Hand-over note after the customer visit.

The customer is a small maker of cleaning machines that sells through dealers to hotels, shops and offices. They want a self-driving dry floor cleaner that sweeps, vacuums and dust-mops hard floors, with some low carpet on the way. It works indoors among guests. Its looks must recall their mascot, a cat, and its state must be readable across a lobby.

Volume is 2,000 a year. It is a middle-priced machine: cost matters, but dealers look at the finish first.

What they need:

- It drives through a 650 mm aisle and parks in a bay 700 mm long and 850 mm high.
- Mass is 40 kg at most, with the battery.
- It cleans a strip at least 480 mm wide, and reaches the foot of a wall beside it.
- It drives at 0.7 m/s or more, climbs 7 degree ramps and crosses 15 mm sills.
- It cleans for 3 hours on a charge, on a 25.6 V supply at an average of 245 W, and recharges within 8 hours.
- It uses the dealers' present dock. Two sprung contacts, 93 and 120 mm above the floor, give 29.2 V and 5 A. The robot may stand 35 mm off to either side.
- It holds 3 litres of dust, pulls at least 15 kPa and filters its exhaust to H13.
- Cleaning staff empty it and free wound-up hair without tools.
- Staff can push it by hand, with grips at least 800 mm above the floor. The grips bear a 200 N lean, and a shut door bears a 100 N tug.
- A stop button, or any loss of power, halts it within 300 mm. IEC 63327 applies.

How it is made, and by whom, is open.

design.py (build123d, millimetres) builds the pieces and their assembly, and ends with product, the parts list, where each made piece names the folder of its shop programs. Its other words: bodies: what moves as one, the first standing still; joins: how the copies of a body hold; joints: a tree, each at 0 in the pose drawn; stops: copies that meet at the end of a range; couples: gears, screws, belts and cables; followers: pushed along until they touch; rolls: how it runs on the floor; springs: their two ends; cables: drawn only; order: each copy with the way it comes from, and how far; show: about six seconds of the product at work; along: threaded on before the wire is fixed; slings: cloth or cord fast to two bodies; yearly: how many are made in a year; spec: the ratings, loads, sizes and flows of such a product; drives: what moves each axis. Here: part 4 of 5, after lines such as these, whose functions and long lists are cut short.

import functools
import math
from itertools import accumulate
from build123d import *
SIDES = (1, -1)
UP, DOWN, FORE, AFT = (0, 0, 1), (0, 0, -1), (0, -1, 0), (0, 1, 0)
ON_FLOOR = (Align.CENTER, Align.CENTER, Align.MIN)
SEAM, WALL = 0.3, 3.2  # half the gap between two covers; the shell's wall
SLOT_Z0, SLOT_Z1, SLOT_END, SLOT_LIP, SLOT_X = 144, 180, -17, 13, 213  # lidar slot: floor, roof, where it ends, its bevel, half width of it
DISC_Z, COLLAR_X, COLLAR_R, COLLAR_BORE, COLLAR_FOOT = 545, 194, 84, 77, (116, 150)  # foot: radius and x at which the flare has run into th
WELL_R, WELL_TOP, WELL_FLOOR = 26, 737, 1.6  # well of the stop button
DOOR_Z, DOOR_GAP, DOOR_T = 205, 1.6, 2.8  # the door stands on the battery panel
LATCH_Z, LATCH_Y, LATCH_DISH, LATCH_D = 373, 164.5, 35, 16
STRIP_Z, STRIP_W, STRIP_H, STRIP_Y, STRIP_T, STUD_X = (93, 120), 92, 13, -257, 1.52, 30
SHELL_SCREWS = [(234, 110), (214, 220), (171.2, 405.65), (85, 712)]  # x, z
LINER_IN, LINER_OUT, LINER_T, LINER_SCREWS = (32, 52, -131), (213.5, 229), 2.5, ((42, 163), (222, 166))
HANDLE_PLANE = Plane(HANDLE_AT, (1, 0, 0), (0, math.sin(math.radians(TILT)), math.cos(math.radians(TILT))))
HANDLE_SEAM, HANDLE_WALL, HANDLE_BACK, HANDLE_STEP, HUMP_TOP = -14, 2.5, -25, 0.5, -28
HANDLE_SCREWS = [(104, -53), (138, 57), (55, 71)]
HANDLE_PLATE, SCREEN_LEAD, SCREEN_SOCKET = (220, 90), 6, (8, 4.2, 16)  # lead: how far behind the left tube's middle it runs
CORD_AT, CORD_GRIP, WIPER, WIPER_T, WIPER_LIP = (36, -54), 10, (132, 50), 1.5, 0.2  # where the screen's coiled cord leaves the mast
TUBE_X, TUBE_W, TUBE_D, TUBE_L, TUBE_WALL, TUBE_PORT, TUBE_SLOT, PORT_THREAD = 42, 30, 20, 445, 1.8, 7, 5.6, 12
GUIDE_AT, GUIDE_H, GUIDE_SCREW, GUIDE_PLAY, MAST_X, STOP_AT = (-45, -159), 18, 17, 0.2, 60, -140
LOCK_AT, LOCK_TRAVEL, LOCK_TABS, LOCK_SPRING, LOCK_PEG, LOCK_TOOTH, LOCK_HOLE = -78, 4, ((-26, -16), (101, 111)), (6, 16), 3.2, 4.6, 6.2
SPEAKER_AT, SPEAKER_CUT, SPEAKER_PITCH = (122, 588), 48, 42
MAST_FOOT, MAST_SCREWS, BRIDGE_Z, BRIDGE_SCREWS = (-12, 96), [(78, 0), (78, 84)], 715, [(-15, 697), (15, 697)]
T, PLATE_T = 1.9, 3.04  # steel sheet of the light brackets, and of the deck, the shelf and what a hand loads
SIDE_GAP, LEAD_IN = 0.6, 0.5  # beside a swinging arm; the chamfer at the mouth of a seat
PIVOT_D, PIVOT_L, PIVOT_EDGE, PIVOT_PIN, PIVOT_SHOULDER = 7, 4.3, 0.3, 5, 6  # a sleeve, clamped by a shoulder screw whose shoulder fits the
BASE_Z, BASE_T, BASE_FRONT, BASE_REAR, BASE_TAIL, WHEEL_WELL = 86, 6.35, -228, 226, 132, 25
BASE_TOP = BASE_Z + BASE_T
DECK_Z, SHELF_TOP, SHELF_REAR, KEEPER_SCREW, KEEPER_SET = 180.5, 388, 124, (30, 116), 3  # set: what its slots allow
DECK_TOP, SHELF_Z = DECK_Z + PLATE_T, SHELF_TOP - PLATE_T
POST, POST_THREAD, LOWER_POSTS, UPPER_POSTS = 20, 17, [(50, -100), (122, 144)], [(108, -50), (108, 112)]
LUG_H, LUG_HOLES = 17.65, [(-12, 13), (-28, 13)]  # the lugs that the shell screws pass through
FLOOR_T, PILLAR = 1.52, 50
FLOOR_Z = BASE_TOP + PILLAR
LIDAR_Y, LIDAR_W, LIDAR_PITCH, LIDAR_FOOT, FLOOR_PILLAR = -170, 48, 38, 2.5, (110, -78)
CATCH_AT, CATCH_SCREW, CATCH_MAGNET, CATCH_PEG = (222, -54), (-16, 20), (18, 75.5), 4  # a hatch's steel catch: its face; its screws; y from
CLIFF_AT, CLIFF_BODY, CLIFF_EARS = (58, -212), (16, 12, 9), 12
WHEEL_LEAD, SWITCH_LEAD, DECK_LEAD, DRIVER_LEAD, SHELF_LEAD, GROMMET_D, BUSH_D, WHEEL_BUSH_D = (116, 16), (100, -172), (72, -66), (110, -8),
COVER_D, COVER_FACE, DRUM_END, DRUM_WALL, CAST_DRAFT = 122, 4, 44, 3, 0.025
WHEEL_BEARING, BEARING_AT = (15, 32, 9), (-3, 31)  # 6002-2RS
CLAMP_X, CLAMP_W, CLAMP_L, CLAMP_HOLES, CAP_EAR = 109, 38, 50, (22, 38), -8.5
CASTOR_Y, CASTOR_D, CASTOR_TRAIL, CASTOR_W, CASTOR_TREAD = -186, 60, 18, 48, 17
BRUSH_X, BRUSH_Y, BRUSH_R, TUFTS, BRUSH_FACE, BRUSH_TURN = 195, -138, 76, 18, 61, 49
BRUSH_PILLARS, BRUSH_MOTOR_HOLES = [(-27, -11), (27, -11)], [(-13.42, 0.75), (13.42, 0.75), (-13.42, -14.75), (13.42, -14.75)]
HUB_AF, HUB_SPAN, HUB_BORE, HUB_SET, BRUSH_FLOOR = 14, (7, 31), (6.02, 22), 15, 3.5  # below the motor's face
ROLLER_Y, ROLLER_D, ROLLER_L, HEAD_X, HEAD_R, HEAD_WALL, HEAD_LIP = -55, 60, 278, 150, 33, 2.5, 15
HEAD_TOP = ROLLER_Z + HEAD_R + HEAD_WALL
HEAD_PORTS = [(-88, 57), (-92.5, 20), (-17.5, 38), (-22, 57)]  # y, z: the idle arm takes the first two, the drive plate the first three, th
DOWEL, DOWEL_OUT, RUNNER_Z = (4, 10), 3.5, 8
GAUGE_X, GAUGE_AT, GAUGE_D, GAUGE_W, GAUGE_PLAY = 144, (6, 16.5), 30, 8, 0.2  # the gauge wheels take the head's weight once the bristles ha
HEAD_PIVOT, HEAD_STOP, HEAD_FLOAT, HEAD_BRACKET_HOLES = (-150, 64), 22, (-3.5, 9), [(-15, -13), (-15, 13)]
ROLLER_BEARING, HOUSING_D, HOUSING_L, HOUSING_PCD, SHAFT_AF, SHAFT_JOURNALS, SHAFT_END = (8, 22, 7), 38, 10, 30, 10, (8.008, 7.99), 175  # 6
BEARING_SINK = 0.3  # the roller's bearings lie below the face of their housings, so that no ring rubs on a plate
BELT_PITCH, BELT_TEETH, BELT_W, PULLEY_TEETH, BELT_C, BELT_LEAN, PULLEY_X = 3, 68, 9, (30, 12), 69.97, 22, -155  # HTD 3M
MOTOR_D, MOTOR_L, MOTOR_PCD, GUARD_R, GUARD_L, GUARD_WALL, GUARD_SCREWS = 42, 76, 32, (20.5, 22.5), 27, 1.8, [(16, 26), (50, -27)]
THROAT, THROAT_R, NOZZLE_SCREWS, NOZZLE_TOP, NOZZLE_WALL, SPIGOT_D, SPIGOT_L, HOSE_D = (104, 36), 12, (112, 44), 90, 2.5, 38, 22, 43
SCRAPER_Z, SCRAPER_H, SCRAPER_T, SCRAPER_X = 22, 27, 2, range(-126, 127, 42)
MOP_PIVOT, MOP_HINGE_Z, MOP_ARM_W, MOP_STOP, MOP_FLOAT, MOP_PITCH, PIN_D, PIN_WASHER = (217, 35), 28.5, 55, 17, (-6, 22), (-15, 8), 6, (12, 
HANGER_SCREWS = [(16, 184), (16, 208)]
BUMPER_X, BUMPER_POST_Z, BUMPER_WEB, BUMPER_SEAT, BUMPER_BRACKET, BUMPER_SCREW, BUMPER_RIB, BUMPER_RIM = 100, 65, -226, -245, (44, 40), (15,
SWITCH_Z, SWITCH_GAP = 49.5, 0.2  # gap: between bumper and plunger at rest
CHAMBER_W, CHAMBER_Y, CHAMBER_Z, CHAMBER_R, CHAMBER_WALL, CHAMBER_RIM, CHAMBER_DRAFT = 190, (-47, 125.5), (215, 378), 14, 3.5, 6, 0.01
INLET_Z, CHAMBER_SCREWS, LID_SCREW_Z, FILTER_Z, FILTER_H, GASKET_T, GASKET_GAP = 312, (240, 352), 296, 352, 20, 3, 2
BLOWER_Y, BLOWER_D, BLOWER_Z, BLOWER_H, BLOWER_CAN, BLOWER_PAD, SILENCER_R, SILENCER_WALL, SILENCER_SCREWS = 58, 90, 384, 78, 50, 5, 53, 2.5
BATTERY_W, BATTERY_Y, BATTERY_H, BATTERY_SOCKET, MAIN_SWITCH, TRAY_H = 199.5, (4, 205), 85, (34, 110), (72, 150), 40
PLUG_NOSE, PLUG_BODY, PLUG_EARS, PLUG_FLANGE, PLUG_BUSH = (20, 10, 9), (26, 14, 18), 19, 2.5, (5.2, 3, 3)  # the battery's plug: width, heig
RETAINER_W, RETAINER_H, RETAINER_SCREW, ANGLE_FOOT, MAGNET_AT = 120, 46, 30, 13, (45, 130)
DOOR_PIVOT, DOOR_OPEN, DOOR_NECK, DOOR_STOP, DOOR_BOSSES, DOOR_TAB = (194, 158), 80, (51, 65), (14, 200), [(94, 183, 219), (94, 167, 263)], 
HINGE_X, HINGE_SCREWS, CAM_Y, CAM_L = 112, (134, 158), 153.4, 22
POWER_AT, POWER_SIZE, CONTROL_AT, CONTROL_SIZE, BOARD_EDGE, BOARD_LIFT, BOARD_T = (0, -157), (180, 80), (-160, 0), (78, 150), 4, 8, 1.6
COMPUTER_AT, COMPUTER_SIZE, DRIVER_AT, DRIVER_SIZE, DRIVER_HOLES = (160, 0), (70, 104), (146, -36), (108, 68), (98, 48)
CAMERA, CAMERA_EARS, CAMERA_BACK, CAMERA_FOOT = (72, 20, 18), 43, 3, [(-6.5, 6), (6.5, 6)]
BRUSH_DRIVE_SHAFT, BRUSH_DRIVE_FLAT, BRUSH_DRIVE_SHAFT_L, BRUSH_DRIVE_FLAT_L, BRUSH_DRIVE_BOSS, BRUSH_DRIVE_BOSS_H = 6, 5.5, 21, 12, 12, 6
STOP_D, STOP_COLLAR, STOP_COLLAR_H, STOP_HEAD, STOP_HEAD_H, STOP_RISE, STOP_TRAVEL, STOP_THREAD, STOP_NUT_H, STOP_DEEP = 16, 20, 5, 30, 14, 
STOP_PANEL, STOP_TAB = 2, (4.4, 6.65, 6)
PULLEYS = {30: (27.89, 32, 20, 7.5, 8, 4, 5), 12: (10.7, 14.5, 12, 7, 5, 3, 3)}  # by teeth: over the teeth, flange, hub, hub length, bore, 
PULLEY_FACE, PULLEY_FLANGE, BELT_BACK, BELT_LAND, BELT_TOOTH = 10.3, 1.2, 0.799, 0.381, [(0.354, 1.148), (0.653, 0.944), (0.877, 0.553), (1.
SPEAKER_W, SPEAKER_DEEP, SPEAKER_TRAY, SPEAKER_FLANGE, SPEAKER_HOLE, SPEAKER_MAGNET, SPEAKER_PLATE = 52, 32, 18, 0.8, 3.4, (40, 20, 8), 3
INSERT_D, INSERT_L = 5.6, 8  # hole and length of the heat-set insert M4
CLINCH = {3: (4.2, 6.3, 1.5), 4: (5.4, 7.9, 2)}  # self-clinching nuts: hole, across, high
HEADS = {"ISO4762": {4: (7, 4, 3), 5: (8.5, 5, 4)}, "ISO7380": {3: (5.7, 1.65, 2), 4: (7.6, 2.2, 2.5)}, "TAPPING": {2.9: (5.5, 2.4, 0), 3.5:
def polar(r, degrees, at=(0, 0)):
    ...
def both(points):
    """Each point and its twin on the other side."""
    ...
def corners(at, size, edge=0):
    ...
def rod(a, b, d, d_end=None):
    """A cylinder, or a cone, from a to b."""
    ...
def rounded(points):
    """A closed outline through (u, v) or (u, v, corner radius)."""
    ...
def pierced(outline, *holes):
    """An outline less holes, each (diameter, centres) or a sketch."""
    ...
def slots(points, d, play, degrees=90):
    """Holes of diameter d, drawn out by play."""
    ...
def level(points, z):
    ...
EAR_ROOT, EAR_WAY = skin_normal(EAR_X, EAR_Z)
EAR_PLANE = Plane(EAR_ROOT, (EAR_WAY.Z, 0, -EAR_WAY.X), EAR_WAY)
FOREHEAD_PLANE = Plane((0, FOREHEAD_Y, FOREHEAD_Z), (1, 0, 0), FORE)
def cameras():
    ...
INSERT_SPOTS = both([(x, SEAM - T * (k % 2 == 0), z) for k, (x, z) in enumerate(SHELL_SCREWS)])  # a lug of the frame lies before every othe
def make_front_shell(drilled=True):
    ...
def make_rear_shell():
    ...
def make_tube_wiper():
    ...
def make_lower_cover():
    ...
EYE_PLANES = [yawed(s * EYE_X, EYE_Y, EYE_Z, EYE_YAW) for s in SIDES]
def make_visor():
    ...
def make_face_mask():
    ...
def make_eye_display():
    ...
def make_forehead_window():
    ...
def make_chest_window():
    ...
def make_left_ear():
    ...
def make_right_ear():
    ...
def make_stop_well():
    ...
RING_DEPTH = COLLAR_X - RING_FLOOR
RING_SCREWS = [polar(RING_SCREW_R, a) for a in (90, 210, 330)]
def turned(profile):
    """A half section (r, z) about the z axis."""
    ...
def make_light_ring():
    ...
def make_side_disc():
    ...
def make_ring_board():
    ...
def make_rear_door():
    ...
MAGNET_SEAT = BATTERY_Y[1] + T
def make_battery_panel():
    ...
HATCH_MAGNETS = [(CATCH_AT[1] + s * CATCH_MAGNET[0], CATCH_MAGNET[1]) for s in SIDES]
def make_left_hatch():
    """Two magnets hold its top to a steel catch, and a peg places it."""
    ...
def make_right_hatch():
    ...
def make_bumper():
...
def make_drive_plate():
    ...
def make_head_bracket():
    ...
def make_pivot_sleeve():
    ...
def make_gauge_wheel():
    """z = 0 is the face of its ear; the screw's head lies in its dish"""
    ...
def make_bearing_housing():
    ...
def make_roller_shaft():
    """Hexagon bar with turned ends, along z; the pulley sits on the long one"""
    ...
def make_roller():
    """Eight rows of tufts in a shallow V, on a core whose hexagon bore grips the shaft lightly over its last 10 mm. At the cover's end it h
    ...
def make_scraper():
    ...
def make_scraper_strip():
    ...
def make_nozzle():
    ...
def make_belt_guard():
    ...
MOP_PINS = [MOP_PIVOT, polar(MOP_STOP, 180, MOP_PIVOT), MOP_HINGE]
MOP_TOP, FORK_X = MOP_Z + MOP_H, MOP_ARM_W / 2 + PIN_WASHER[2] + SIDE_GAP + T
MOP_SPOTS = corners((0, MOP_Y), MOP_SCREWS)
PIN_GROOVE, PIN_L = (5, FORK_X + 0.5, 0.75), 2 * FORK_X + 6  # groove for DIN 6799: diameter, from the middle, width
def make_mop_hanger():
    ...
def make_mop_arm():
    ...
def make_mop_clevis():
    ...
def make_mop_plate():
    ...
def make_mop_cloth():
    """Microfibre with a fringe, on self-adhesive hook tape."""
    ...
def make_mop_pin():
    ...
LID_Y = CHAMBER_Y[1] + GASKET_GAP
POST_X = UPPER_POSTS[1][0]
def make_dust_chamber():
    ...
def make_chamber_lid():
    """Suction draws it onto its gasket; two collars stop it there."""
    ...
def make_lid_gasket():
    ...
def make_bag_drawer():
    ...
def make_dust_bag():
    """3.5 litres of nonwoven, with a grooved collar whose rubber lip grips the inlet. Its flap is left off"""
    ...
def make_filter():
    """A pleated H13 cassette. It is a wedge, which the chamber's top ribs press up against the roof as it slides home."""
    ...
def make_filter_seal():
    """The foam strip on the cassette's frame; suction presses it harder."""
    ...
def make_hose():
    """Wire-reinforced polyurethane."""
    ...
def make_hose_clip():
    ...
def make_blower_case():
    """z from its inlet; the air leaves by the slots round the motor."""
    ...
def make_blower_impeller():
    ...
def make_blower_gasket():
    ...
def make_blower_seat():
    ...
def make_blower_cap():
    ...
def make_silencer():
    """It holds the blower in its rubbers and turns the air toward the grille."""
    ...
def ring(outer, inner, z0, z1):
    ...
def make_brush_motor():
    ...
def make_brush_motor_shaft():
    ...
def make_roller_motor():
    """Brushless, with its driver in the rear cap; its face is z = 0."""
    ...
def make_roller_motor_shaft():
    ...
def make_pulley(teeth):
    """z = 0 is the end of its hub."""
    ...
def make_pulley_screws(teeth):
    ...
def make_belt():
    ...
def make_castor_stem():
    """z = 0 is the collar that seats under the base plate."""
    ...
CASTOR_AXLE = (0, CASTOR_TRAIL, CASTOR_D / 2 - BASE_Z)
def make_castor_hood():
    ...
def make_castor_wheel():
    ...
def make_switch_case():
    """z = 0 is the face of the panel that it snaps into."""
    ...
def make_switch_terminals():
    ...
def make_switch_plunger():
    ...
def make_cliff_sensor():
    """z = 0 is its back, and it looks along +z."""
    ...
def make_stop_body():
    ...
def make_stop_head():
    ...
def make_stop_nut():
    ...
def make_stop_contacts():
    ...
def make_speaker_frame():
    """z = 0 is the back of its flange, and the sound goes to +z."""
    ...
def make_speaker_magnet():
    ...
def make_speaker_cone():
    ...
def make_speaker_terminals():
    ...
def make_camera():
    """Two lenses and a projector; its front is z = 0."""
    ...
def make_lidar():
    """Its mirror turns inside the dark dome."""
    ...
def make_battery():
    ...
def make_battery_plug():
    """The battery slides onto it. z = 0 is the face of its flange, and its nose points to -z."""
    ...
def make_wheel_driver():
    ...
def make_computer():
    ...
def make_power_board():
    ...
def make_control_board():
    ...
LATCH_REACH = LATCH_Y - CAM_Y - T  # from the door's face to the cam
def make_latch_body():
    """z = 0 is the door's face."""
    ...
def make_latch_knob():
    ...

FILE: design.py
# ================================================================ Standard parts
def make_screw(standard, d, length):
    across_head, high, key = HEADS[standard][d]
    r, tip = across_head / 2, 0.8 * d if standard == "TAPPING" else 0.1 * d
    with BuildPart() as screw:
        with BuildSketch(Plane.XZ):
            crown = [(r, high, 0.4)] if standard == "ISO4762" else [(r, 0.3 * high), (0.55 * r, high)] if key else [(r, high, 0.5 * high)]
            add(rounded([(0, -length), (max(d / 2 - tip, 0.3), -length), (d / 2, tip - length), (d / 2, 0), (r, 0), *crown, (0, high)]))
        revolve()
        with BuildSketch(Plane.XY.offset(high)):
            if key:
                add(hexagon(key))
            else:
                Rectangle(r, 0.25 * r)
                Rectangle(0.25 * r, r)
        extrude(amount=-0.6 * high, mode=Mode.SUBTRACT)
    return screw.part


def make_set_screw():
    with BuildPart() as screw:
        add(rod((0, 0, 0), (0, 0, -4), 4))
        extrude(hexagon(2), -1.5, mode=Mode.SUBTRACT)
    return screw.part


def make_shoulder_screw():
    with BuildPart() as screw:
        add(turned([(0, -8), (2, -8), (2, -2), (1.5, -2), (1.5, 0), (2.49, 0), (2.49, PIVOT_SHOULDER), (4.5, PIVOT_SHOULDER), (4.5, 10, 0.4), (0, 10)]))
        extrude(Plane.XY.offset(8) * hexagon(2.5), 2, mode=Mode.SUBTRACT)
    return screw.part


def make_thumb_screw(length):
    with BuildPart() as screw:
        add(turned([(0, -length), (2, -length), (2, 0), (4, 0), (4, 6), (8, 6, 0.5), (8, 9.5, 0.5), (0, 9.5)]))
    return screw.part


def make_flat_thumb_screw():
    """It holds a side brush, and its low head passes over a sill."""
    with BuildPart() as screw:
        add(turned([(0, -12), (2, -12), (2, 0), (8, 0, 0.5), (8, 3.5, 0.5), (0, 3.5)]))
    return screw.part


def make_dowel():
    with BuildPart() as pin:
        Cylinder(DOWEL[0] / 2, DOWEL[1], align=ON_FLOOR)
        chamfer(pin.edges().filter_by(GeomType.CIRCLE), LEAD_IN)
    return pin.part


def make_nut(d, across_flats, high, collar=0.0):
    with BuildPart() as nut:
        extrude(hexagon(across_flats), high)
        if collar:
            Cylinder(0.46 * across_flats, high + collar, align=ON_FLOOR)
        Hole(d / 2)
    return nut.part


def make_clinch_nut(d):
    shank, across_body, high = CLINCH[d]
    with BuildPart() as nut:
        add([rod((0, 0, 0), (0, 0, high), across_body), rod((0, 0, 0), (0, 0, -0.9), shank)])
        Hole(d / 2)
    return nut.part


def make_pillar(length):
    with BuildPart() as pillar:
        Cylinder(3.25, length, align=ON_FLOOR)
        chamfer(pillar.edges().filter_by(GeomType.CIRCLE), 0.44)
        extrude(hexagon(5.5).rotate(Axis.Z, 30), length, mode=Mode.INTERSECT)
        add(turned([(0, 0), (1.18, 0), (1.18, -0.75), (1.5, -0.75), (1.5, -5.7), (1.2, -6), (0, -6)]))
        add(rod((0, 0, length), (0, 0, length - 6), 3), mode=Mode.SUBTRACT)
    return pillar.part


def make_weld_stud():
    with BuildPart() as stud:
        add([rod((0, 0, 0), (0, 0, 1), 4.5), rod((0, 0, 0), (0, 0, 12), 3)])
    return stud.part


TAG_BARREL, TAG_T = (7.5, 0, 9), 0.8


def make_ring_tag():
    """A flag terminal; its barrel stands beside the stud."""
    x = TAG_BARREL[0]
    with BuildPart() as tag:
        extrude(pierced(slots([(x / 2, 0)], 6, x, 0), (3.2, [(0, 0)])), TAG_T)
        add(rod((x, 0, 0), TAG_BARREL, 4.4))
    return tag.part


def make_e_clip():
    with BuildPart() as clip:
        add(ring(11, PIN_GROOVE[0], 0, 0.7))
        extrude(rounded([(0, 2.05), (2, 2.05), (6, 3.4), (6, -3.4), (2, -2.05), (0, -2.05)]), 1, mode=Mode.SUBTRACT)
    return clip.part


def make_grommet():
    r = GROMMET_D / 2
    with BuildPart() as grommet:
        add(turned([(r - 3, 2, 0.4), (r + 2.5, 2, 0.8), (r + 2.5, 0), (r, 0), (r, -PLATE_T), (r + 1, -PLATE_T), (r + 1, -PLATE_T - 0.5), (r - 0.5, -PLATE_T - 2), (r - 3, -PLATE_T - 2, 0.4)]))
    return grommet.part


def make_cord_grip():
    r = CORD_GRIP / 2
    with BuildPart() as grip:
        add(turned([(2, 3), (r + 1.5, 3, 0.8), (r + 1.5, 0), (r, 0), (r, -PLATE_T), (r + 0.6, -PLATE_T), (r - 0.6, -PLATE_T - 2), (2, -PLATE_T - 2)]))
    return grip.part


def make_cable_bush(hole):
    r = hole / 2 - 0.05
    with BuildPart() as bush:
        add(turned([(r - 1.5, 1.6, 0.5), (r + 1, 1.6), (r + 1, 0), (r, 0), (r, -BASE_T), (r + 0.5, -BASE_T), (r - 0.5, -BASE_T - 2.5), (r - 1.5, -BASE_T - 2.5, 0.4)]))
        with PolarLocations(0, 2, angular_range=180):
            Box(hole + 2, 2, 2 * BASE_T, align=(Align.CENTER, Align.CENTER, Align.MAX), mode=Mode.SUBTRACT)  # four sprung fingers
    return bush.part


def make_ring(outer, inner, length):
    """A washer, a ring of a bearing or a pressed-in standoff; with no bore, a magnet or a stud."""
    with BuildPart() as part:
        Cylinder(outer / 2, length, align=ON_FLOOR)
        if inner:
            Hole(inner / 2)
    return part.part


BUMPER_SPRING, LOCK_WIRE = (12, 1, BUMPER_WEB - BUMPER_SEAT), 0.6  # outside, wire, fitted length


def make_bumper_spring():
    outer, wire, length = BUMPER_SPRING
    return make_ring(outer, outer - 2 * wire, length)


def make_lock_spring():
    outer, length = LOCK_SPRING
    return make_ring(outer, outer - 2 * LOCK_WIRE, length)


# ================================================================ Places
def facing(point, way):
    return Plane(Vector(point), z_dir=Vector(way))


def seats(points, way):
    return [facing(p, way) for p in points]


def paired(points, way):
    """Each seat and its mirror image."""
    return [facing((s * p[0], *p[1:]), (s * way[0], *way[1:])) for s in SIDES for p in points]


def seats_on(planes, points, z=0.0, way=1):
    return [facing(plane.from_local_coords((*p, z)), plane.z_dir * way) for plane in planes for p in points]


def at_x(points, x):
    return [(x, *p) for p in points]


def on_y(points, y):
    return [(x, y, z) for x, z in points]


OUT, IN = (1, 0, 0), (-1, 0, 0)
EAR_PLANES = [EAR_PLANE, Plane((-EAR_ROOT.X, EAR_ROOT.Y, EAR_ROOT.Z), (EAR_WAY.Z, 0, EAR_WAY.X), (-EAR_WAY.X, EAR_WAY.Y, EAR_WAY.Z))]
DISC_PLANES = [Plane((s * COLLAR_X, 0, DISC_Z), (0, s, 0), (s, 0, 0)) for s in SIDES]
STRIP_PLANES = [Plane((0, STRIP_Y, z), OUT, FORE) for z in STRIP_Z]
STUD_SPOTS = on_y(both([(STUD_X, z) for z in STRIP_Z]), STRIP_Y)

CAMERA_PLANES = [FOREHEAD_PLANE.offset(-WALL - 1), *(Plane(p.location * CHEST_CAMERA.location) for p in CHEST_PLANES)]
HOUSING_PLANES = [Plane((s * HEAD_X, *ROLLER_AT), (0, -s, 0), (-s, 0, 0)) for s in SIDES]
ROLLER_PLANE, MOTOR_PLANE = Plane((0, *ROLLER_AT), AFT, IN), Plane((-HEAD_X, *MOTOR_AT), BELT_PLANE.x_dir, IN)
PULLEY_PLANES = [Plane((PULLEY_X - PULLEY_FACE - 2 * PULLEY_FLANGE - PULLEYS[n][3], *at), BELT_PLANE.x_dir, OUT) for n, at in zip(PULLEY_TEETH, (ROLLER_AT, MOTOR_AT))]
CASTOR_PLANE, BLOWER_PLANE, STOP_PLANE = standing((0, CASTOR_Y, BASE_Z)), standing((0, BLOWER_Y, BLOWER_Z)), standing((0, 0, BRIDGE_Z + WELL_FLOOR))
CASTOR_CENTRE = tuple(CASTOR_PLANE.from_local_coords(CASTOR_AXLE))
SWITCH_PLANES = [Plane((s * BUMPER_X, BUMPER_WEB, SWITCH_Z), OUT, FORE) for s in SIDES]
SPEAKER_PLANES = [Plane((s * MAST_FACE, *SPEAKER_AT), (0, s, 0), (s, 0, 0)) for s in SIDES]
TUBE_PLANES = [Plane(HANDLE_PLANE.location * Pos(s * TUBE_X, 0, 0) * Rot(0, 0, turn)) for s, turn in HALF_TURNS]
LATCH_PLANE = Plane((0, LATCH_Y, LATCH_Z), IN, AFT)
LOCK_WAY = tuple(-HANDLE_PLANE.y_dir)
LOCK_SPRING_ENDS = [[tuple(HANDLE_PLANE.from_local_coords((s * SPRING_X, v, LOCK_AT))) for v in SPRING_SPAN] for s in SIDES]
BUMPER_SPRING_ENDS = [[(s * BUMPER_X, y, BUMPER_POST_Z) for y in (BUMPER_WEB, BUMPER_SEAT)] for s in SIDES]
CLIP_PLANES = [Plane((0, ROLLER_Y, NOZZLE_TOP + 3.5), OUT, UP), Plane((0, CHAMBER_Y[0] - 11, INLET_Z), OUT, FORE)]
BOARD_Z = DECK_Z + BOARD_LIFT
PLUG_PLANE = Plane((BATTERY_SOCKET[0], BATTERY_Y[0] - T, BATTERY_SOCKET[1]), OUT, FORE)
PLUG_STUDS = seats_on([PLUG_PLANE], both([(PLUG_EARS, 0)]), -T)
GAUGE_SEATS = paired([(GAUGE_X - T, *GAUGE_AT)], IN)
PIVOT_SEATS = paired(at_x(HEAD_PINS, HEAD_X - SIDE_GAP), OUT) + paired(at_x(DOOR_PINS, HINGE_X), IN) + GAUGE_SEATS  # each on its bracket's face, looking along its sleeve
PIVOT_BACKS = [facing(p.offset(-T).origin, -p.z_dir) for p in PIVOT_SEATS]
STUD_SEATS = [seat.offset(WALL) for seat in seats(STUD_SPOTS, AFT)]
PLUG_SEATS = [seat.offset(T + PLUG_BUSH[2]) for seat in PLUG_STUDS]
TAG_PLANES = [Plane(seat.offset(2.9).origin, OUT, AFT) for seat in STUD_SEATS[::2]]  # each tag is squeezed between two nuts, with no plastic in the joint

# Screws by their job: the size, and the seat of each head. The machine screws have a patch of threadlocker
M3X4, M3X6, M3X8, M4X8, M4X12 = ("ISO7380", 3, 4), ("ISO7380", 3, 6), ("ISO7380", 3, 8), ("ISO7380", 4, 8), ("ISO7380", 4, 12)
M4X16, M5X16, M5X30 = ("ISO4762", 4, 16), ("ISO4762", 5, 16), ("ISO4762", 5, 30)
ST29, ST35 = ("TAPPING", 2.9, 9.5), ("TAPPING", 3.5, 16)
SCREWS = {
    "wheel cover": (M3X8, seats_on(WHEEL_PLANES, HUB_SPOTS, COVER_FACE - DRUM_WALL, -1)),
    "axle cap": (M5X30, seats_on(CLAMP_PLANES, CLAMP_SPOTS, CAP_EAR, -1)),
    "brush motor": (M3X4, seats_on(BRUSH_PLANES, BRUSH_MOTOR_HOLES, T)),  # a longer one would reach the gears
    "brush plate": (M3X6, seats_on(BRUSH_PLANES, BRUSH_PILLARS, T)),
    "scraper": (M3X8, seats([(x, SCRAPER_Y + SCRAPER_T + T, SCRAPER_Z) for x in SCRAPER_X], AFT)),
    "nozzle": (M3X8, seats(level(NOZZLE_SPOTS, HEAD_TOP + NOZZLE_WALL), UP)),
    "drive plate": (M4X8, seats(at_x(HEAD_PORTS[:3], -HEAD_X - T), IN)),
    "idle arm": (M4X8, seats(at_x(HEAD_PORTS[:2], HEAD_X + T), OUT)),
    "bearing housing": (M3X8, paired(at_x(HOUSING_SPOTS, HEAD_X + T), OUT)),
    "roller motor": (M3X6, seats(at_x(MOTOR_SPOTS, -HEAD_X - T), IN)),
    "belt guard": (M3X6, seats_on([BELT_PLANE], GUARD_SPOTS, 2.5)),
    "head bracket": (M4X8, seats_on(HEAD_BRACKET_PLANES, HEAD_BRACKET_HOLES, -T, -1)),
    "cliff sensor": (M3X6, seats_on(CLIFF_PLANES, both([(CLIFF_EARS, 0)]), 2)),
    "bumper": (ST35, paired([(BUMPER_X, BUMPER_WEB + PLATE_T + 0.8, BUMPER_POST_Z)], AFT)),
    "bumper bracket": (M4X8, seats_on(BUMPER_PLANES, both([BUMPER_SCREW]), BASE_Z - PLATE_T, -1)),
    "mop hanger": (M4X8, seats(level(both(HANGER_SCREWS), BASE_Z - T), DOWN)),
    "mop clevis": (M4X8, seats(level(MOP_SPOTS, MOP_TOP + T), UP)),
    "base": (M5X16, seats(level(both(LOWER_POSTS), BASE_Z), DOWN)),
    "deck": (M5X16, seats(level(both(LOWER_POSTS), DECK_TOP), UP)),
    "upper post": (M5X16, seats(level(both(UPPER_POSTS), DECK_Z), DOWN)),
    "shelf": (M5X16, seats(level(both(UPPER_POSTS), SHELF_TOP), UP)),
    "lower lug": (M4X8, seats_on(LUG_PLANES[0], LUG_HOLES, T)),
    "upper lug": (M4X8, seats_on(LUG_PLANES[1], LUG_HOLES, T)),
    "front retainer": (M4X8, seats_on(RETAINER_PLANES[:1], RETAINER_SPOTS, T)),
    "rear retainer": (M4X8, seats_on(RETAINER_PLANES[1:], RETAINER_SPOTS, T)),
    "driver": (M4X8, seats(level(corners(DRIVER_AT, DRIVER_HOLES), BASE_TOP + 2), UP)),
    "slot floor": (M3X6, seats(level(both([FLOOR_PILLAR]), FLOOR_Z + FLOOR_T), UP)),
    "lidar": (M3X8, seats(level(LIDAR_SPOTS, FLOOR_Z + FLOOR_T + LIDAR_FOOT), UP)),
    "hinge bracket": (M4X12, paired([(LOWER_POSTS[1][0], POST_BACK + T, z) for z in HINGE_SCREWS], AFT)),
    "board": (M3X6, seats(level(BOARD_SPOTS, BOARD_Z + BOARD_T), UP)),
    "chamber": (M4X12, paired([(POST_X, CHAMBER_Y[1], z) for z in CHAMBER_SCREWS], AFT)),
    "silencer": (M4X8, seats(level(SILENCER_SPOTS, SHELF_TOP + SILENCER_WALL), UP)),
    "camera bracket": (M4X8, seats_on(CHEST_PLANES, CAMERA_FOOT, T)),
    "chest camera": (M3X6, seats_on(CAMERA_PLANES[1:], both([(CAMERA_EARS, 0)]), 2 - CAMERA[2])),
    "forehead camera": (ST29, seats_on(CAMERA_PLANES[:1], both([(CAMERA_EARS, 0)]), -CAMERA[2], -1)),
    "mast": (M4X8, seats(level(both(MAST_SCREWS), SHELF_TOP + PLATE_T), UP)),
    "guide": (ST35, paired(at_x(GUIDE_SPOTS, MAST_FACE), OUT)),
    "bridge": (M4X8, paired(at_x(BRIDGE_SCREWS, MAST_FACE), OUT)),
    "speaker": (M3X4, paired(at_x(SPEAKER_SPOTS, MAST_FACE + SPEAKER_FLANGE), OUT)),
    "button": (ST29, seats(on_y(both([BUTTON_SCREW]), BUTTON_BACK - PLATE_T), FORE)),
    "slide stop": (M4X8, paired([(MAST_FACE, *on_mast(0, STOP_AT))], OUT)),
    "slide tube": (M4X12, seats_on([HANDLE_PLANE], PORT_SPOTS, HANDLE_FLOOR + PLATE_T)),
    "handle": (ST29, seats_on([HANDLE_PLANE], both(HANDLE_SCREWS), HANDLE_BACK + 3, -1)),
    "inner liner": (M3X6, paired(on_y(LINER_SCREWS[:1], LINER_IN[2]), FORE)),
    "outer liner": (ST29, paired(on_y(LINER_SCREWS[1:], SLOT_END - LINER_T), FORE)),
    "hatch catch": (M4X8, seats_on(CATCH_PLANES, CATCH_SPOTS, -T, -1)),
    "ear": (ST35, seats_on(EAR_PLANES, [(0, 0)], -WALL - 0.05, -1)),
    "disc": (ST29, seats_on(DISC_PLANES, RING_SCREWS, -RING_DEPTH, -1)),
    "shell": (M4X16, paired(on_y(SHELL_SCREWS, SEAM + WALL), AFT)),
    "door": (ST35, paired([(x, y - PLATE_T, z) for x, y, z in DOOR_BOSSES], FORE)),
    "latch": (M4X8, seats([(0, CAM_Y, LATCH_Z)], FORE)),
    "keeper": (M4X8, seats(level(both([KEEPER_SCREW]), SHELF_TOP + T), UP)),
}
# The jobs whose screws go into clinch nuts, with the thickness of what lies between head and nut
CLINCHED = {"upper lug": T + PLATE_T, "camera bracket": T + PLATE_T, "mast": 2 * PLATE_T, "keeper": T + PLATE_T, "silencer": SILENCER_WALL + PLATE_T, "bridge": 2 * PLATE_T,
            "slide stop": PLATE_T, "chest camera": 2 + T, "belt guard": 2.5 + T, "inner liner": LINER_T + FLOOR_T}


def clinch_nuts(d):
    """The job, the name and the place of each clinch nut of a size."""
    places = [(job, facing(seat.offset(-depth).origin, -seat.z_dir)) for job, depth in CLINCHED.items() if SCREWS[job][0][1] == d for seat in SCREWS[job][1]]
    return [(job, f"Clinch nut M{d}-{k}", seat) for k, (job, seat) in enumerate(places, 1)]


def screws_of(size):
    screw = make_screw(*size)
    return [seat.location * screw for kind, places in SCREWS.values() if kind == size for seat in places]


def screw_name(size):
    standard, d, length = size
    return f"Tapping screw {d}x{length}" if standard == "TAPPING" else f"Screw M{d}x{length}"


def screw_copies(job, side=0):
    """The name and seat of each screw of a job; with a side, only those on it."""
    size, places = SCREWS[job]
    before = sum(len(others) for kind, others in list(SCREWS.values())[:list(SCREWS).index(job)] if kind == size)
    return [(f"{screw_name(size)}-{before + k + 1}", seat) for k, seat in enumerate(places) if side * seat.origin.X >= 0]


def each(planes, part):
    return [plane.location * part for plane in planes]


def bearing_rings(size, split):
    bore, outer, wide = size
    return make_ring(split, bore, wide), make_ring(outer, split + 0.1, wide)


if __name__ == "__main__":
    wheel_inner, wheel_outer = bearing_rings(WHEEL_BEARING, 20.4)
    roller_inner, roller_outer = bearing_rings(ROLLER_BEARING, 12.5)
    wheel_seats = [plane.offset(z) for plane in WHEEL_PLANES for z in BEARING_AT]
    roller_seats = [plane.offset(BEARING_SINK) for plane in HOUSING_PLANES]
    assembly = Compound(children=[
        Pos() * make_front_shell(),  # Front shell-1
        Pos() * make_rear_shell(),  # Rear shell-1
        Pos() * make_lower_cover(),  # Lower cover-1
        *each(seats(INSERT_SPOTS, FORE), make_ring(INSERT_D + 0.08, 4, INSERT_L)),  # Insert
        Pos() * make_visor(),  # Visor-1
        Pos() * make_face_mask(),  # Face mask-1
        *each(EYE_PLANES, make_eye_display()),  # Eye display
        FOREHEAD_PLANE.location * make_forehead_window(),  # Forehead window-1
        *each([plane for plane, *_ in cameras()[1:]], make_chest_window()),  # Chest window
        *each(CAMERA_PLANES, make_camera()),  # Camera
        EAR_PLANES[0].location * make_left_ear(),  # Left ear-1
        EAR_PLANES[1].location * make_right_ear(),  # Right ear-1
        *each(DISC_PLANES, make_light_ring()),  # Light ring
        *each([plane.offset(2 - RING_DEPTH) for plane in DISC_PLANES], make_ring_board()),  # Ring board
        *each(DISC_PLANES, make_side_disc()),  # Side disc
        Pos() * make_left_liner(),  # Left liner-1
        Pos() * make_right_liner(),  # Right liner-1
        Pos() * make_left_hatch(),  # Left hatch-1
        Pos() * make_right_hatch(),  # Right hatch-1
        *each(STRIP_PLANES, make_charging_strip()),  # Charging strip
        *each(seats(STUD_SPOTS, AFT), make_weld_stud()),  # Weld stud
        *each(STUD_SEATS + PLUG_SEATS, make_ring(7, 3.2, 0.5)),  # Washer M3
        *each([seat.offset(0.5) for seat in STUD_SEATS + PLUG_SEATS] + [plane.offset(TAG_T + 0.8) for plane in TAG_PLANES], make_nut(3, 5.5, 2.4)),  # Nut M3
        *each(TAG_PLANES, make_ring_tag()),  # Ring tag
        *each([plane.offset(TAG_T) for plane in TAG_PLANES], make_ring(6.2, 3.1, 0.8)),  # Spring washer M3
        *each(CATCH_PLANES, make_hatch_catch()),  # Hatch catch
        *each(CLIFF_PLANES, make_cliff_sensor()),  # Cliff sensor
        Pos() * make_bumper(),  # Bumper-1
        *each(BUMPER_PLANES, make_bumper_bracket()),  # Bumper bracket
        *each([facing(a, FORE) for a, _ in BUMPER_SPRING_ENDS], make_bumper_spring()),  # Bumper spring
        *each([seat.offset(-0.8) for seat in SCREWS["bumper"][1]] + PIVOT_BACKS, make_ring(9, 4.3, 0.8)),  # Washer M4
        *each(SWITCH_PLANES, make_switch_case()),  # Bumper switch
        *each(SWITCH_PLANES, make_switch_plunger()),  # Switch plunger
        *each(SWITCH_PLANES, make_switch_terminals()),  # Switch terminals
        Pos() * make_rear_door(),  # Rear door-1
        Pos() * make_left_door_arm(),  # Left door arm-1
        Pos() * make_right_door_arm(),  # Right door arm-1
        Pos() * make_left_hinge_bracket(),  # Left hinge bracket-1
        Pos() * make_right_hinge_bracket(),  # Right hinge bracket-1
        LATCH_PLANE.location * make_latch_body(),  # Latch body-1
        LATCH_PLANE.location * make_latch_knob(),  # Latch knob-1
        LATCH_PLANE.offset(-DOOR_T - 3).location * make_nut(LATCH_D, 19, 3),  # Latch nut-1
        LATCH_PLANE.offset(CAM_Y - LATCH_Y).location * make_latch_cam(),  # Latch cam-1
        Pos() * make_latch_keeper(),  # Latch keeper-1
        Pos() * make_battery_panel(),  # Battery panel-1
        *each(seats(on_y(both([MAGNET_AT]), MAGNET_SEAT), AFT) + paired(at_x(HATCH_MAGNETS, CATCH_AT[0]), OUT), make_ring(10, 0, 3)),  # Magnet
        Pos() * make_base_plate(),  # Base plate-1
        Pos() * make_deck(),  # Deck-1
        Pos() * make_shelf(),  # Shelf-1
        *each(map(standing, level(both(LOWER_POSTS), BASE_TOP)), make_lower_post()),  # Lower post
        *each(map(standing, level(both(UPPER_POSTS), DECK_TOP)), make_upper_post()),  # Upper post
        *each(LUG_PLANES[0] + LUG_PLANES[1], make_shell_lug()),  # Shell lug
        *each(map(standing, level(both([SHELF_LEAD]), SHELF_TOP) + level(DECK_GROMMETS, DECK_TOP)), make_grommet()),  # Grommet
        *each(map(standing, level(BUSH_SPOTS, BASE_TOP)), make_cable_bush(BUSH_D)),  # Cable bush
        Pos(*WHEEL_LEAD, BASE_TOP) * make_cable_bush(WHEEL_BUSH_D),  # Wheel lead bush-1
        Pos() * make_slot_floor(),  # Slot floor-1
        *each(map(standing, level(PILLAR_SPOTS, BASE_TOP)), make_pillar(PILLAR)),  # Floor pillar
        Pos(0, LIDAR_Y, FLOOR_Z + FLOOR_T) * make_lidar(),  # Lidar-1
        *each(CHEST_PLANES, make_camera_bracket()),  # Camera bracket
        Pos() * make_battery(),  # Battery-1
        Pos() * make_battery_tray(),  # Battery tray-1
        *each(RETAINER_PLANES, make_battery_retainer()),  # Battery retainer
        *each(PLUG_STUDS, make_ring(3, 0, 10)),  # Clinch stud
        PLUG_PLANE.location * make_battery_plug(),  # Battery plug-1
        *each([seat.offset(T) for seat in PLUG_STUDS], make_ring(*PLUG_BUSH)),  # Plug bush
        Pos() * make_battery_pad(),  # Battery pad-1
        Pos(*DRIVER_AT, BASE_TOP) * make_wheel_driver(),  # Wheel driver-1
        *each(map(standing, level(BOARD_SPOTS, DECK_Z)), make_ring(4.2, 3, BOARD_LIFT)),  # Board standoff
        Pos(*POWER_AT, BOARD_Z) * make_power_board(),  # Power board-1
        Pos(*CONTROL_AT, BOARD_Z) * make_control_board(),  # Control board-1
        Pos(*COMPUTER_AT, BOARD_Z) * make_computer(),  # Computer-1
        *each(WHEEL_PLANES, make_wheel_axle()),  # Wheel axle
        *each(WHEEL_PLANES, make_lead_sleeve()),  # Lead sleeve
        *each(WHEEL_PLANES, make_lead_plug()),  # Lead plug
        *each(WHEEL_PLANES, make_stator()),  # Stator
        *each(WHEEL_PLANES, make_magnet_ring()),  # Magnet ring
        *each(WHEEL_PLANES, make_wave_washer()),  # Wave washer
        *each(WHEEL_PLANES, make_encoder_ring()),  # Encoder ring
        *each(WHEEL_PLANES, make_encoder_reader()),  # Encoder reader
        *each(WHEEL_PLANES, make_wheel_drum()),  # Wheel drum
        *each(WHEEL_PLANES, make_wheel_cover()),  # Wheel cover
        *each(WHEEL_PLANES, make_tyre()),  # Tyre
        *each(wheel_seats, wheel_inner),  # Wheel bearing inner ring
        *each(wheel_seats, wheel_outer),  # Wheel bearing outer ring
        *each(CLAMP_PLANES, make_axle_saddle()),  # Axle saddle
        *each(CLAMP_PLANES, make_axle_cap()),  # Axle cap
        CASTOR_PLANE.location * make_castor_stem(),  # Castor stem-1
        CASTOR_PLANE.location * make_castor_hood(),  # Castor hood-1
        *each(paired([CASTOR_CENTRE], OUT), make_castor_wheel()),  # Castor wheel
        CASTOR_PLANE.offset(BASE_T).location * make_nut(10, 16, 8.4, 3),  # Lock nut M10-1
        *each(BRUSH_PLANES, make_brush_motor()),  # Brush motor
        *each(BRUSH_PLANES, make_brush_motor_shaft()),  # Brush motor shaft
        *each(BRUSH_PLANES, make_brush_plate()),  # Brush plate
        *each(seats_on(BRUSH_PLANES, BRUSH_PILLARS, BRUSH_FACE - BASE_Z), make_pillar(BASE_Z - BRUSH_FACE)),  # Brush pillar
        *each(BRUSH_PLANES, make_brush_hub()),  # Brush hub
        *each([facing(p.from_local_coords((0, BRUSH_DRIVE_FLAT - BRUSH_DRIVE_SHAFT / 2 + 4, HUB_SET)), p.y_dir) for p in BRUSH_PLANES], make_set_screw()),  # Set screw M4
        *each(BRUSH_PLANES, make_side_brush()),  # Side brush
        *each(seats_on(BRUSH_PLANES, [(0, 0)], HUB_SPAN[1] + BRUSH_FLOOR), make_flat_thumb_screw()),  # Flat thumb screw
        Pos() * make_roller_housing(),  # Roller housing-1
        Pos() * make_idle_arm(),  # Idle arm-1
        Pos() * make_roller_cover(),  # Roller cover-1
        Pos() * make_drive_plate(),  # Drive plate-1
        *each(HEAD_BRACKET_PLANES, make_head_bracket()),  # Head bracket

        *each(HOUSING_PLANES, make_bearing_housing()),  # Bearing housing
        *each(roller_seats, roller_inner),  # Roller bearing inner ring
        *each(roller_seats, roller_outer),  # Roller bearing outer ring
        ROLLER_PLANE.location * make_roller_shaft(),  # Roller shaft-1
        ROLLER_PLANE.location * make_roller(),  # Roller-1
        MOTOR_PLANE.location * make_roller_motor(),  # Roller motor-1
        MOTOR_PLANE.location * make_roller_motor_shaft(),  # Roller motor shaft-1
        PULLEY_PLANES[0].location * make_pulley(PULLEY_TEETH[0]),  # Roller pulley-1
        PULLEY_PLANES[0].location * make_pulley_screws(PULLEY_TEETH[0]),  # Roller pulley screws-1
        PULLEY_PLANES[1].location * make_pulley(PULLEY_TEETH[1]),  # Motor pulley-1
        PULLEY_PLANES[1].location * make_pulley_screws(PULLEY_TEETH[1]),  # Motor pulley screws-1
        BELT_PLANE.offset(PULLEY_FLANGE + PULLEY_FACE / 2 - PULLEY_X - HEAD_X - T).location * make_belt(),  # Belt-1
        BELT_PLANE.location * make_belt_guard(),  # Belt guard-1
        Pos() * make_scraper(),  # Scraper-1
        Pos() * make_scraper_strip(),  # Scraper strip-1
        Pos() * make_nozzle(),  # Nozzle-1
        facing((HEAD_X + T, *HEAD_PORTS[2]), OUT).location * make_thumb_screw(10),  # Roller thumb screw-1
        facing((HEAD_X + DOWEL_OUT, *HEAD_PORTS[3]), IN).location * make_dowel(),  # Dowel-1
        *each(GAUGE_SEATS, make_gauge_wheel()),  # Gauge wheel
        *each(PIVOT_SEATS, make_pivot_sleeve()),  # Pivot sleeve
        *each([seat.offset(PIVOT_L - PIVOT_SHOULDER) for seat in PIVOT_SEATS], make_shoulder_screw()),  # Shoulder screw
        *each([seat.offset(0.8) for seat in PIVOT_BACKS], make_nut(4, 7, 3.2, 1.8)),  # Lock nut M4
        Pos() * make_hose(),  # Hose-1
        Pos(0, ROLLER_Y, NOZZLE_TOP - 1) * make_ring(HOSE_D, SPIGOT_D - 0.5, SPIGOT_L + 1),  # Hose cuff-1
        *each(CLIP_PLANES, make_hose_clip()),  # Hose clip
        Pos() * make_dust_chamber(),  # Dust chamber-1
        Pos() * make_chamber_lid(),  # Chamber lid-1
        Pos() * make_lid_gasket(),  # Lid gasket-1
        *each(paired([(POST_X, LID_Y + CHAMBER_WALL, LID_SCREW_Z)], AFT), make_thumb_screw(16)),  # Thumb screw
        Pos() * make_bag_drawer(),  # Bag drawer-1
        Pos() * make_dust_bag(),  # Dust bag-1
        Pos() * make_filter(),  # Filter-1
        Pos() * make_filter_seal(),  # Filter seal-1
        BLOWER_PLANE.location * make_blower_case(),  # Blower-1
        BLOWER_PLANE.location * make_blower_impeller(),  # Impeller-1
        BLOWER_PLANE.location * make_blower_seat(),  # Blower seat-1
        BLOWER_PLANE.location * make_blower_gasket(),  # Blower gasket-1
        BLOWER_PLANE.location * make_blower_cap(),  # Blower cap-1
        Pos(0, BLOWER_Y, SHELF_TOP) * make_silencer(),  # Silencer-1
        Pos() * make_mop_hanger(),  # Mop hanger-1
        Pos() * make_mop_arm(),  # Mop arm-1
        Pos() * make_mop_clevis(),  # Mop clevis-1
        Pos() * make_mop_plate(),  # Mop plate-1
        Pos() * make_mop_cloth(),  # Mop cloth-1
        *each(seats(at_x(MOP_PINS, 0), OUT), make_mop_pin()),  # Mop pin
        *each(paired(at_x(MOP_PINS[::2], (MOP_ARM_W + SIDE_GAP) / 2), OUT), make_ring(*PIN_WASHER)),  # Washer M6
        *each([Plane((s * PIN_GROOVE[1] + s * 0.02, *p), UP, (s, 0, 0)) for p in MOP_PINS for s in SIDES], make_e_clip()),  # E-clip
        Pos() * make_left_mast_plate(),  # Left mast plate-1
        Pos() * make_right_mast_plate(),  # Right mast plate-1
        *each([HANDLE_PLANE.offset(h) for h in GUIDE_AT], make_slide_guide()),  # Slide guide
        HANDLE_PLANE.location * make_lock_plate(),  # Lock plate-1
        *each([facing(b, LOCK_WAY) for _, b in LOCK_SPRING_ENDS], make_lock_spring()),  # Lock spring
        Pos() * make_unlock_button(),  # Unlock button-1
        *each(TUBE_PLANES, make_slide_tube()),  # Slide tube
        HANDLE_PLANE.location * make_handle_bottom(),  # Handle bottom-1
        HANDLE_PLANE.location * make_handle_plate(),  # Handle plate-1
        HANDLE_PLANE.location * make_handle_top(),  # Handle top-1
        HANDLE_PLANE.location * make_touchscreen(),  # Touchscreen-1
        HANDLE_PLANE.location * Pos(TUBE_X, SCREEN_LEAD, HANDLE_BACK - TUBE_L) * make_screen_socket(),  # Screen socket-1
        HANDLE_PLANE.location * make_tube_wiper(),  # Tube wiper-1
        facing((MAST_FACE, *on_mast(*CORD_AT)), OUT).location * make_cord_grip(),  # Cord grip-1
        *each(SPEAKER_PLANES, make_speaker_frame()),  # Speaker frame
        *each(SPEAKER_PLANES, make_speaker_magnet()),  # Speaker magnet
        *each(SPEAKER_PLANES, make_speaker_cone()),  # Speaker cone
        *each(SPEAKER_PLANES, make_speaker_terminals()),  # Speaker terminals
        Pos() * make_stop_bridge(),  # Stop bridge-1
        Pos(0, 0, BRIDGE_Z) * make_stop_well(),  # Stop well-1
        STOP_PLANE.location * make_stop_body(),  # Stop button body-1
        STOP_PLANE.location * make_stop_head(),  # Stop button head-1
        Pos(0, 0, BRIDGE_Z - PLATE_T + STOP_PANEL) * make_stop_nut(),  # Stop button nut-1
        STOP_PLANE.location * make_stop_contacts(),  # Stop button contacts-1
        *each([seat for *_, seat in clinch_nuts(3)], make_clinch_nut(3)),  # Clinch nut M3
        *each([seat for *_, seat in clinch_nuts(4)], make_clinch_nut(4)),  # Clinch nut M4
        *screws_of(M3X4),  # Screw M3x4
        *screws_of(M3X6),  # Screw M3x6
        *screws_of(M3X8),  # Screw M3x8
        *screws_of(M4X8),  # Screw M4x8
        *screws_of(M4X12),  # Screw M4x12
        *screws_of(M4X16),  # Screw M4x16
        *screws_of(M5X16),  # Screw M5x16
        *screws_of(M5X30),  # Screw M5x30
        *screws_of(ST29),  # Tapping screw 2.9x9.5
        *screws_of(ST35),  # Tapping screw 3.5x16
    ])


# ================================================================ The product
WHITE, GREY, BLACK, ZINC, ALU, DARK = "pearl white paint", "#6e7073 plastic", "black plastic", "zinc steel", "aluminium", "black paint"
SHEET, STRONG_SHEET, ALU_SHEET, ALU_BAR, ALU_PROFILE = "steel DC01", "structural steel S355", "aluminium 5052-H32", "aluminium 6061-T6", "aluminium 6063-T6"
MADE = {
    ("ABS", WHITE): "Front shell, Rear shell, Lower cover, Left ear, Right ear, Side disc, Left hatch, Right hatch, Handle top, Handle bottom, Unlock button",
    ("ABS", "#dcdcde plastic"): "Left liner, Right liner, Stop well",
    ("ABS", GREY): "Bumper, Rear door, Battery panel",
    ("ABS", BLACK): "Face mask, Nozzle, Belt guard, Dust chamber, Chamber lid, Silencer",
    ("PC", "#050505 clear"): "Visor",
    ("PC", "#0a0a0a plastic"): "Forehead window, Chest window",
    ("PC", "#19b4ff plastic"): "Light ring",
    ("acetal (POM)", "white plastic"): "Slide guide, Gauge wheel",
    ("rubber NR", "black rubber"): "Tyre, Scraper, Blower seat, Blower cap, Tube wiper",
    ("foam", "black foam"): "Lid gasket, Blower gasket, Battery pad",
    (SHEET, ZINC): "Shelf, Shell lug, Battery tray, Battery retainer, Camera bracket, Hatch catch, Latch cam, Latch keeper, "
                   "Left mast plate, Right mast plate, Stop bridge, Handle plate, Mop hanger, Mop clevis",
    (STRONG_SHEET, ZINC): "Lock plate, Left door arm, Right door arm, Left hinge bracket, Right hinge bracket",
    (STRONG_SHEET, DARK): "Bumper bracket, Head bracket, Scraper strip",
    (SHEET, DARK): "Deck, Brush plate, Idle arm, Roller cover, Drive plate",
    (ALU_SHEET, ALU): "Base plate, Bag drawer",
    (SHEET, "white paint"): "Slot floor",
    (ALU_BAR, ALU): "Lower post, Upper post, Axle saddle, Brush hub, Bearing housing",
    (ALU_PROFILE, ALU): "Axle cap",
    (ALU_PROFILE, "anodised aluminium"): "Mop arm, Mop plate, Slide tube",
    (ALU_PROFILE, "#38383a paint"): "Roller housing",
    ("aluminium A380", DARK): "Wheel drum, Wheel cover",
    ("steel C45", "blackened steel"): "Wheel axle",
    ("stainless steel 303", "stainless steel"): "Roller shaft, Mop pin, Pivot sleeve",
    ("brass C260", "nickel"): "Charging strip",
    ("stainless steel 304", "stainless steel"): "Bumper spring, Lock spring",
    ("FR4", "green plastic"): "Power board, Control board, Ring board",
}


def bought(name, material, finish, grams, *threads, **words):
    return {"bought": name, "material": material, "finish": finish, "grams": grams, **({"threads": list(threads)} if threads else {}), **words}


def thread(male, d, pitch, a, b):
    return {"male": male, "d": d, "pitch": pitch, "from": [0, 0, a] if isinstance(a, (int, float)) else list(a), "to": [0, 0, b] if isinstance(b, (int, float)) else list(b)}


def pillar(length, grams):
    return bought(f"male-female hexagon standoff M3 x {length} + 6, 5.5 across flats, brass", "brass", "brass", grams, thread(True, 3, 0.5, -0.75, -6), thread(False, 3, 0.5, length, length - 6))


def pulley_pieces(name, teeth, grams):
    _, _, hub, hub_l, bore, d, length = PULLEYS[teeth]
    unit, z, pitch = f"timing pulley HTD 3M, {teeth} teeth, 9 mm belt, bore {bore}", hub_l / 2, {3: 0.5, 4: 0.7}[d]
    radial = lambda male, r: [thread(male, d, pitch, (*polar(bore / 2, a), z), (*polar(r, a), z)) for a in (0, 90)]
    return {name: bought(unit, "aluminium 6061", ALU, grams[0], *radial(False, hub / 2)), f"{name} screws": bought(unit, "steel 45H", "black steel", grams[1], *radial(True, bore / 2 + length))}


HUB_MOTOR, ENCODER = "frameless outer-rotor hub motor 106 x 20, 24 V 120 W, 3 N m, Hall sensors", "magnetic ring encoder 50, 4096 steps"
GEAR_MOTOR, ROLLER_MOTOR = "gear motor 37 mm, 24 V, 100 rpm, 0.35 N m", "brushless motor 42 x 76, 24 V 60 W, 3000 rpm, 0.19 N m, with driver and tacho output"
BLOWER, CASTOR = "brushless suction motor 90 mm with impeller, 24 V 200 W, 19 kPa, with driver and tacho output", "twin-wheel castor 60, M10 x 20, 86 high, 50 kg"
SWITCH, STOP = "snap-in plunger switch 15 x 11, 9 mm stroke, trips at 1.5 mm, NC, 1 A 30 V", "emergency stop button 16 mm, 30 mm head, twist release, 2 NC"
HOSE, FILTER = "suction hose with cuff, bore 38, wire-reinforced polyurethane", "HEPA filter cassette H13, 178 x 170 x 21, with foam seal"
LATCH, SPEAKER = "quarter-turn latch M16 with wing knob, escutcheon and detents", "full-range loudspeaker 52 x 52 x 32, 4 ohm, 5 W"
PLUG = "blind-mate battery plug, 2 x 40 A and 4 signal pins, floating panel flange"
BOUGHT = {
    "Stator": bought(HUB_MOTOR, "electrical steel", "copper", 850),
    "Magnet ring": bought(HUB_MOTOR, "steel", "steel", 250),
    "Encoder ring": bought(ENCODER, "ferrite", "black ferrite", 8),
    "Encoder reader": bought(ENCODER, "pbt", BLACK, 3),
    **{f"{where} bearing {which} ring": {"bought": f"BEARING {size}"} for where, size in (("Wheel", 6002), ("Roller", 608)) for which in ("inner", "outer")},
    "Castor stem": bought(CASTOR, "steel", ZINC, 70, thread(True, 10, 1.5, 1, 20)),
    "Castor hood": bought(CASTOR, "pa6", BLACK, 55),
    "Castor wheel": bought(CASTOR, "pa6", BLACK, 45),
    "Brush motor": bought(GEAR_MOTOR, "steel", ZINC, 158, *(thread(False, 3, 0.5, (*p, 0), (*p, -3)) for p in BRUSH_MOTOR_HOLES)),
    "Brush motor shaft": bought(GEAR_MOTOR, "steel", "steel", 7),
    "Side brush": bought("side brush 152 mm, 18 nylon tufts, hexagon socket 14", "pa6", "#2e2e30 plastic", 40),
    "Roller": bought("roller brush 60 x 278, nylon tufts, hexagon bore 10", "pa6", "#1c1c1e plastic", 330),
    "Roller motor": bought(ROLLER_MOTOR, "steel", "black steel", 560, *(thread(False, 3, 0.5, (*polar(MOTOR_PCD / 2, a), 0), (*polar(MOTOR_PCD / 2, a), -6)) for a in range(45, 360, 90))),
    "Roller motor shaft": bought(ROLLER_MOTOR, "steel", "steel", 7),
    **pulley_pieces("Roller pulley", PULLEY_TEETH[0], (23, 0.8)),
    **pulley_pieces("Motor pulley", PULLEY_TEETH[1], (4, 0.27)),
    "Belt": bought("timing belt round-tooth 3 mm, 9 wide, endless, 204 long, 68 teeth", "rubber", "black rubber", 4, flexible=True),
    "Hose": bought(HOSE, "TPU", "grey rubber", 110, flexible=True),
    "Hose cuff": bought(HOSE, "TPU", "grey rubber", 10, flexible=True),
    "Hose clip": bought("worm-drive hose clip 32 to 50", "stainless steel", "stainless steel", 11),
    "Dust bag": bought("dust bag 3.5 L, nonwoven, grooved collar 38 with self-closing flap", "fabric", "white fabric", 40, flexible=True),
    "Filter": bought(FILTER, "paper", "white paper", 130),
    "Filter seal": bought(FILTER, "foam", "black foam", 2),
    "Blower": bought(BLOWER, "aluminium", ALU, 520),
    "Impeller": bought(BLOWER, "aluminium", ALU, 90),
    "Mop cloth": bought("microfibre mop cloth 486 x 114 with hook tape", "fabric", "#9a9a9c fabric", 110),
    "Battery": bought("LiFePO4 battery 25.6 V 32 Ah with protection circuit, RS-485 fuel gauge, thermistor and main switch", "ABS", BLACK, 5600),
    "Battery plug": bought(PLUG, "pa66", BLACK, 18),
    "Plug bush": bought(PLUG, "rubber", "black rubber", 0.05, flexible=True),
    "Wheel driver": bought("two-channel hub servo driver 24 V, 2 x 15 A, CAN, with logic supply, enable and quick-stop inputs", "aluminium", "black anodised aluminium", 320),
    "Computer": bought("navigation computer 12 V 15 W with inertial unit, two radios, antennas and heat sink", "aluminium", "black anodised aluminium", 190),
    "Lidar": bought("lidar 25 m, 240 degrees, 5 V 2 W", "PC", "#0c0c0c plastic", 110),
    "Camera": bought("stereo depth camera, USB, 5 V 2 W", "aluminium", DARK, 65),
    "Cliff sensor": bought("infrared distance sensor 20 to 150 mm, analogue, 5 V 0.1 W", "ABS", BLACK, 3),
    "Eye display": bought("LED dot-matrix tile 50 x 63, 5 V 1 W, with driver", "FR4", "#4aa8ff plastic", 16),
    "Touchscreen": bought("7 inch touch panel computer 1024 x 600, 12 V 6 W", "glass", "#101012 plastic", 380),
    "Screen socket": bought("latching 6-way cable socket 8 x 4.2, 2 A", "pa66", BLACK, 0.6),
    "Speaker frame": bought(SPEAKER, "zinc steel", ZINC, 67),
    "Speaker magnet": bought(SPEAKER, "hard ferrite", "black ferrite", 37),
    "Speaker cone": bought(SPEAKER, "paper", "black paper", 1.4, flexible=True),
    "Speaker terminals": bought(SPEAKER, "tinned brass on fibre board", "tin", 0.4),
    "Bumper switch": bought(SWITCH, "pbt", BLACK, 4),
    "Switch terminals": bought(SWITCH, "brass", "silver-plated", 0.14),
    "Switch plunger": bought(SWITCH, "pbt", "red plastic", 0.5),
    "Stop button body": bought(STOP, "pa6", BLACK, 5, thread(True, STOP_D, 1, -STOP_THREAD, -0.5)),
    "Stop button head": bought(STOP, "pa6", "red plastic", 6),
    "Stop button nut": bought(STOP, "pa6", "grey plastic", 1.5, thread(False, STOP_D, 1, 0.1 - STOP_PANEL - STOP_NUT_H, -STOP_PANEL)),
    "Stop button contacts": bought(STOP, "pa6", "grey plastic", 5),
    "Latch body": bought(LATCH, "pa6", "#3a3a3c plastic", 14, thread(True, LATCH_D, 1, 0.2 - LATCH_REACH, -1)),
    "Latch knob": bought(LATCH, "zinc", "#55565a paint", 28, thread(False, 4, 0.7, -LATCH_REACH - T, -2)),
    "Latch nut": bought(LATCH, "steel", ZINC, 3, thread(False, LATCH_D, 1, 0, 3)),
    "Floor pillar": pillar(PILLAR, 11.13),
    "Brush pillar": pillar(BASE_Z - BRUSH_FACE, 5.6),
    "Shoulder screw": bought("shoulder screw 5 x 6, M4, 12.9", "alloy steel 12.9", "blackened steel", 3.4, thread(True, 4, 0.7, -2, -8)),
    "Thumb screw": bought("knurled thumb screw M4 x 16, with collar, head 16 x 9.5", "stainless steel 303", "stainless steel", 9, thread(True, 4, 0.7, 0, -16)),
    "Roller thumb screw": bought("knurled thumb screw M4 x 10, with collar, head 16 x 9.5", "stainless steel 303", "stainless steel", 8.5, thread(True, 4, 0.7, 0, -10)),
    "Flat thumb screw": bought("flat knurled thumb screw DIN 653 M4 x 12, head 16 x 3.5", "stainless steel 303", "stainless steel", 6.8, thread(True, 4, 0.7, 0, -12)),
    "Dowel": bought("dowel pin ISO 8734 4 x 10", "steel", "steel", 1),
    "Wave washer": bought("wave spring washer 15.3 x 20 x 0.3, 1.8 free, 80 N at 1.0", "spring steel", "blackened steel", 0.35, flexible=True),
    "Weld stud": bought("weld stud M3 x 12, ISO 13918 PT, brass", "brass C260", "brass", 0.67, thread(True, 3, 0.5, 2, 12)),
    "Ring tag": bought("crimp flag terminal M3, 1.5 mm2, tinned copper", "copper", "tin", 0.9),
    "Spring washer M3": bought("spring washer DIN 127 B M3", "spring steel", ZINC, 0.11),
    "Insert": bought("knurled heat-set insert M4 x 8 for a 5.6 hole, brass", "brass", "brass", 0.9, thread(False, 4, 0.7, 0, INSERT_L)),
    "Cable bush": bought("snap bushing for a 12.7 mm hole, bore 9.6, 6.4 mm panel, nylon", "pa6", BLACK, 0.6, flexible=True),
    "Wheel lead bush": bought("snap bushing for a 25.4 mm hole, bore 22.3, 6.4 mm panel, nylon", "pa6", BLACK, 1.4, flexible=True),  # the motors' 14 x 9 plugs pass it
    "Cord grip": bought("split rubber strain-relief grommet for a 10 mm hole and a 4 mm cable, 3 mm panel", "rubber", "black rubber", 0.8, flexible=True),
    "Lead sleeve": bought("silicone sleeving 9.5 x 8, 5 long", "silicone rubber", "white rubber", 0.12, flexible=True),
    "Lead plug": bought("rubber strain-relief plug for an 8 mm bore and a 4.5 mm cable", "rubber", "black rubber", 0.5, flexible=True),
    "Grommet": bought("push-in rubber grommet for a 30 mm hole, 30 x 24, 3 mm panel", "rubber", "black rubber", 3, flexible=True),
    **{name: {"bought": size} for name, size in (("Set screw M4", "ISO4026 M4x4"), ("E-clip", "DIN6799 5"), ("Magnet", "MAGNET 10x3"), ("Board standoff", "STANDOFF M3x8"), ("Clinch stud", "STUD M3x10"))},
    **{f"{name} M{d}": {"bought": f"{standard} M{d}"} for name, standard, sizes in (("Nut", "ISO4032", (3,)), ("Lock nut", "ISO10511", (4, 10)), ("Clinch nut", "CLINCH", CLINCH), ("Washer", "ISO7089", (3, 4, 6))) for d in sizes},
    **{screw_name(size): {"bought": f"{size[0]} {screw_name(size).split()[-1]}"} for size, _ in SCREWS.values()},
}


def named(pieces, *numbers):
    """Copies of the pieces in a comma-separated list."""
    return [f"{piece}-{n}" for piece in pieces.split(", ") for n in numbers or (1,)]


def screws(jobs, side=0):
    return [name for job in jobs.split(", ") for name, _ in screw_copies(job, side)]


def vector(v):
    return [round(c, 4) + 0 for c in tuple(v)]


def put(copies, way=None, travel=30, **words):
    return {"put": named(copies) if isinstance(copies, str) and "@" not in copies else [copies] if isinstance(copies, str) else copies,
            **({"from": vector(way), "travel": travel} if way is not None else {}), **words}
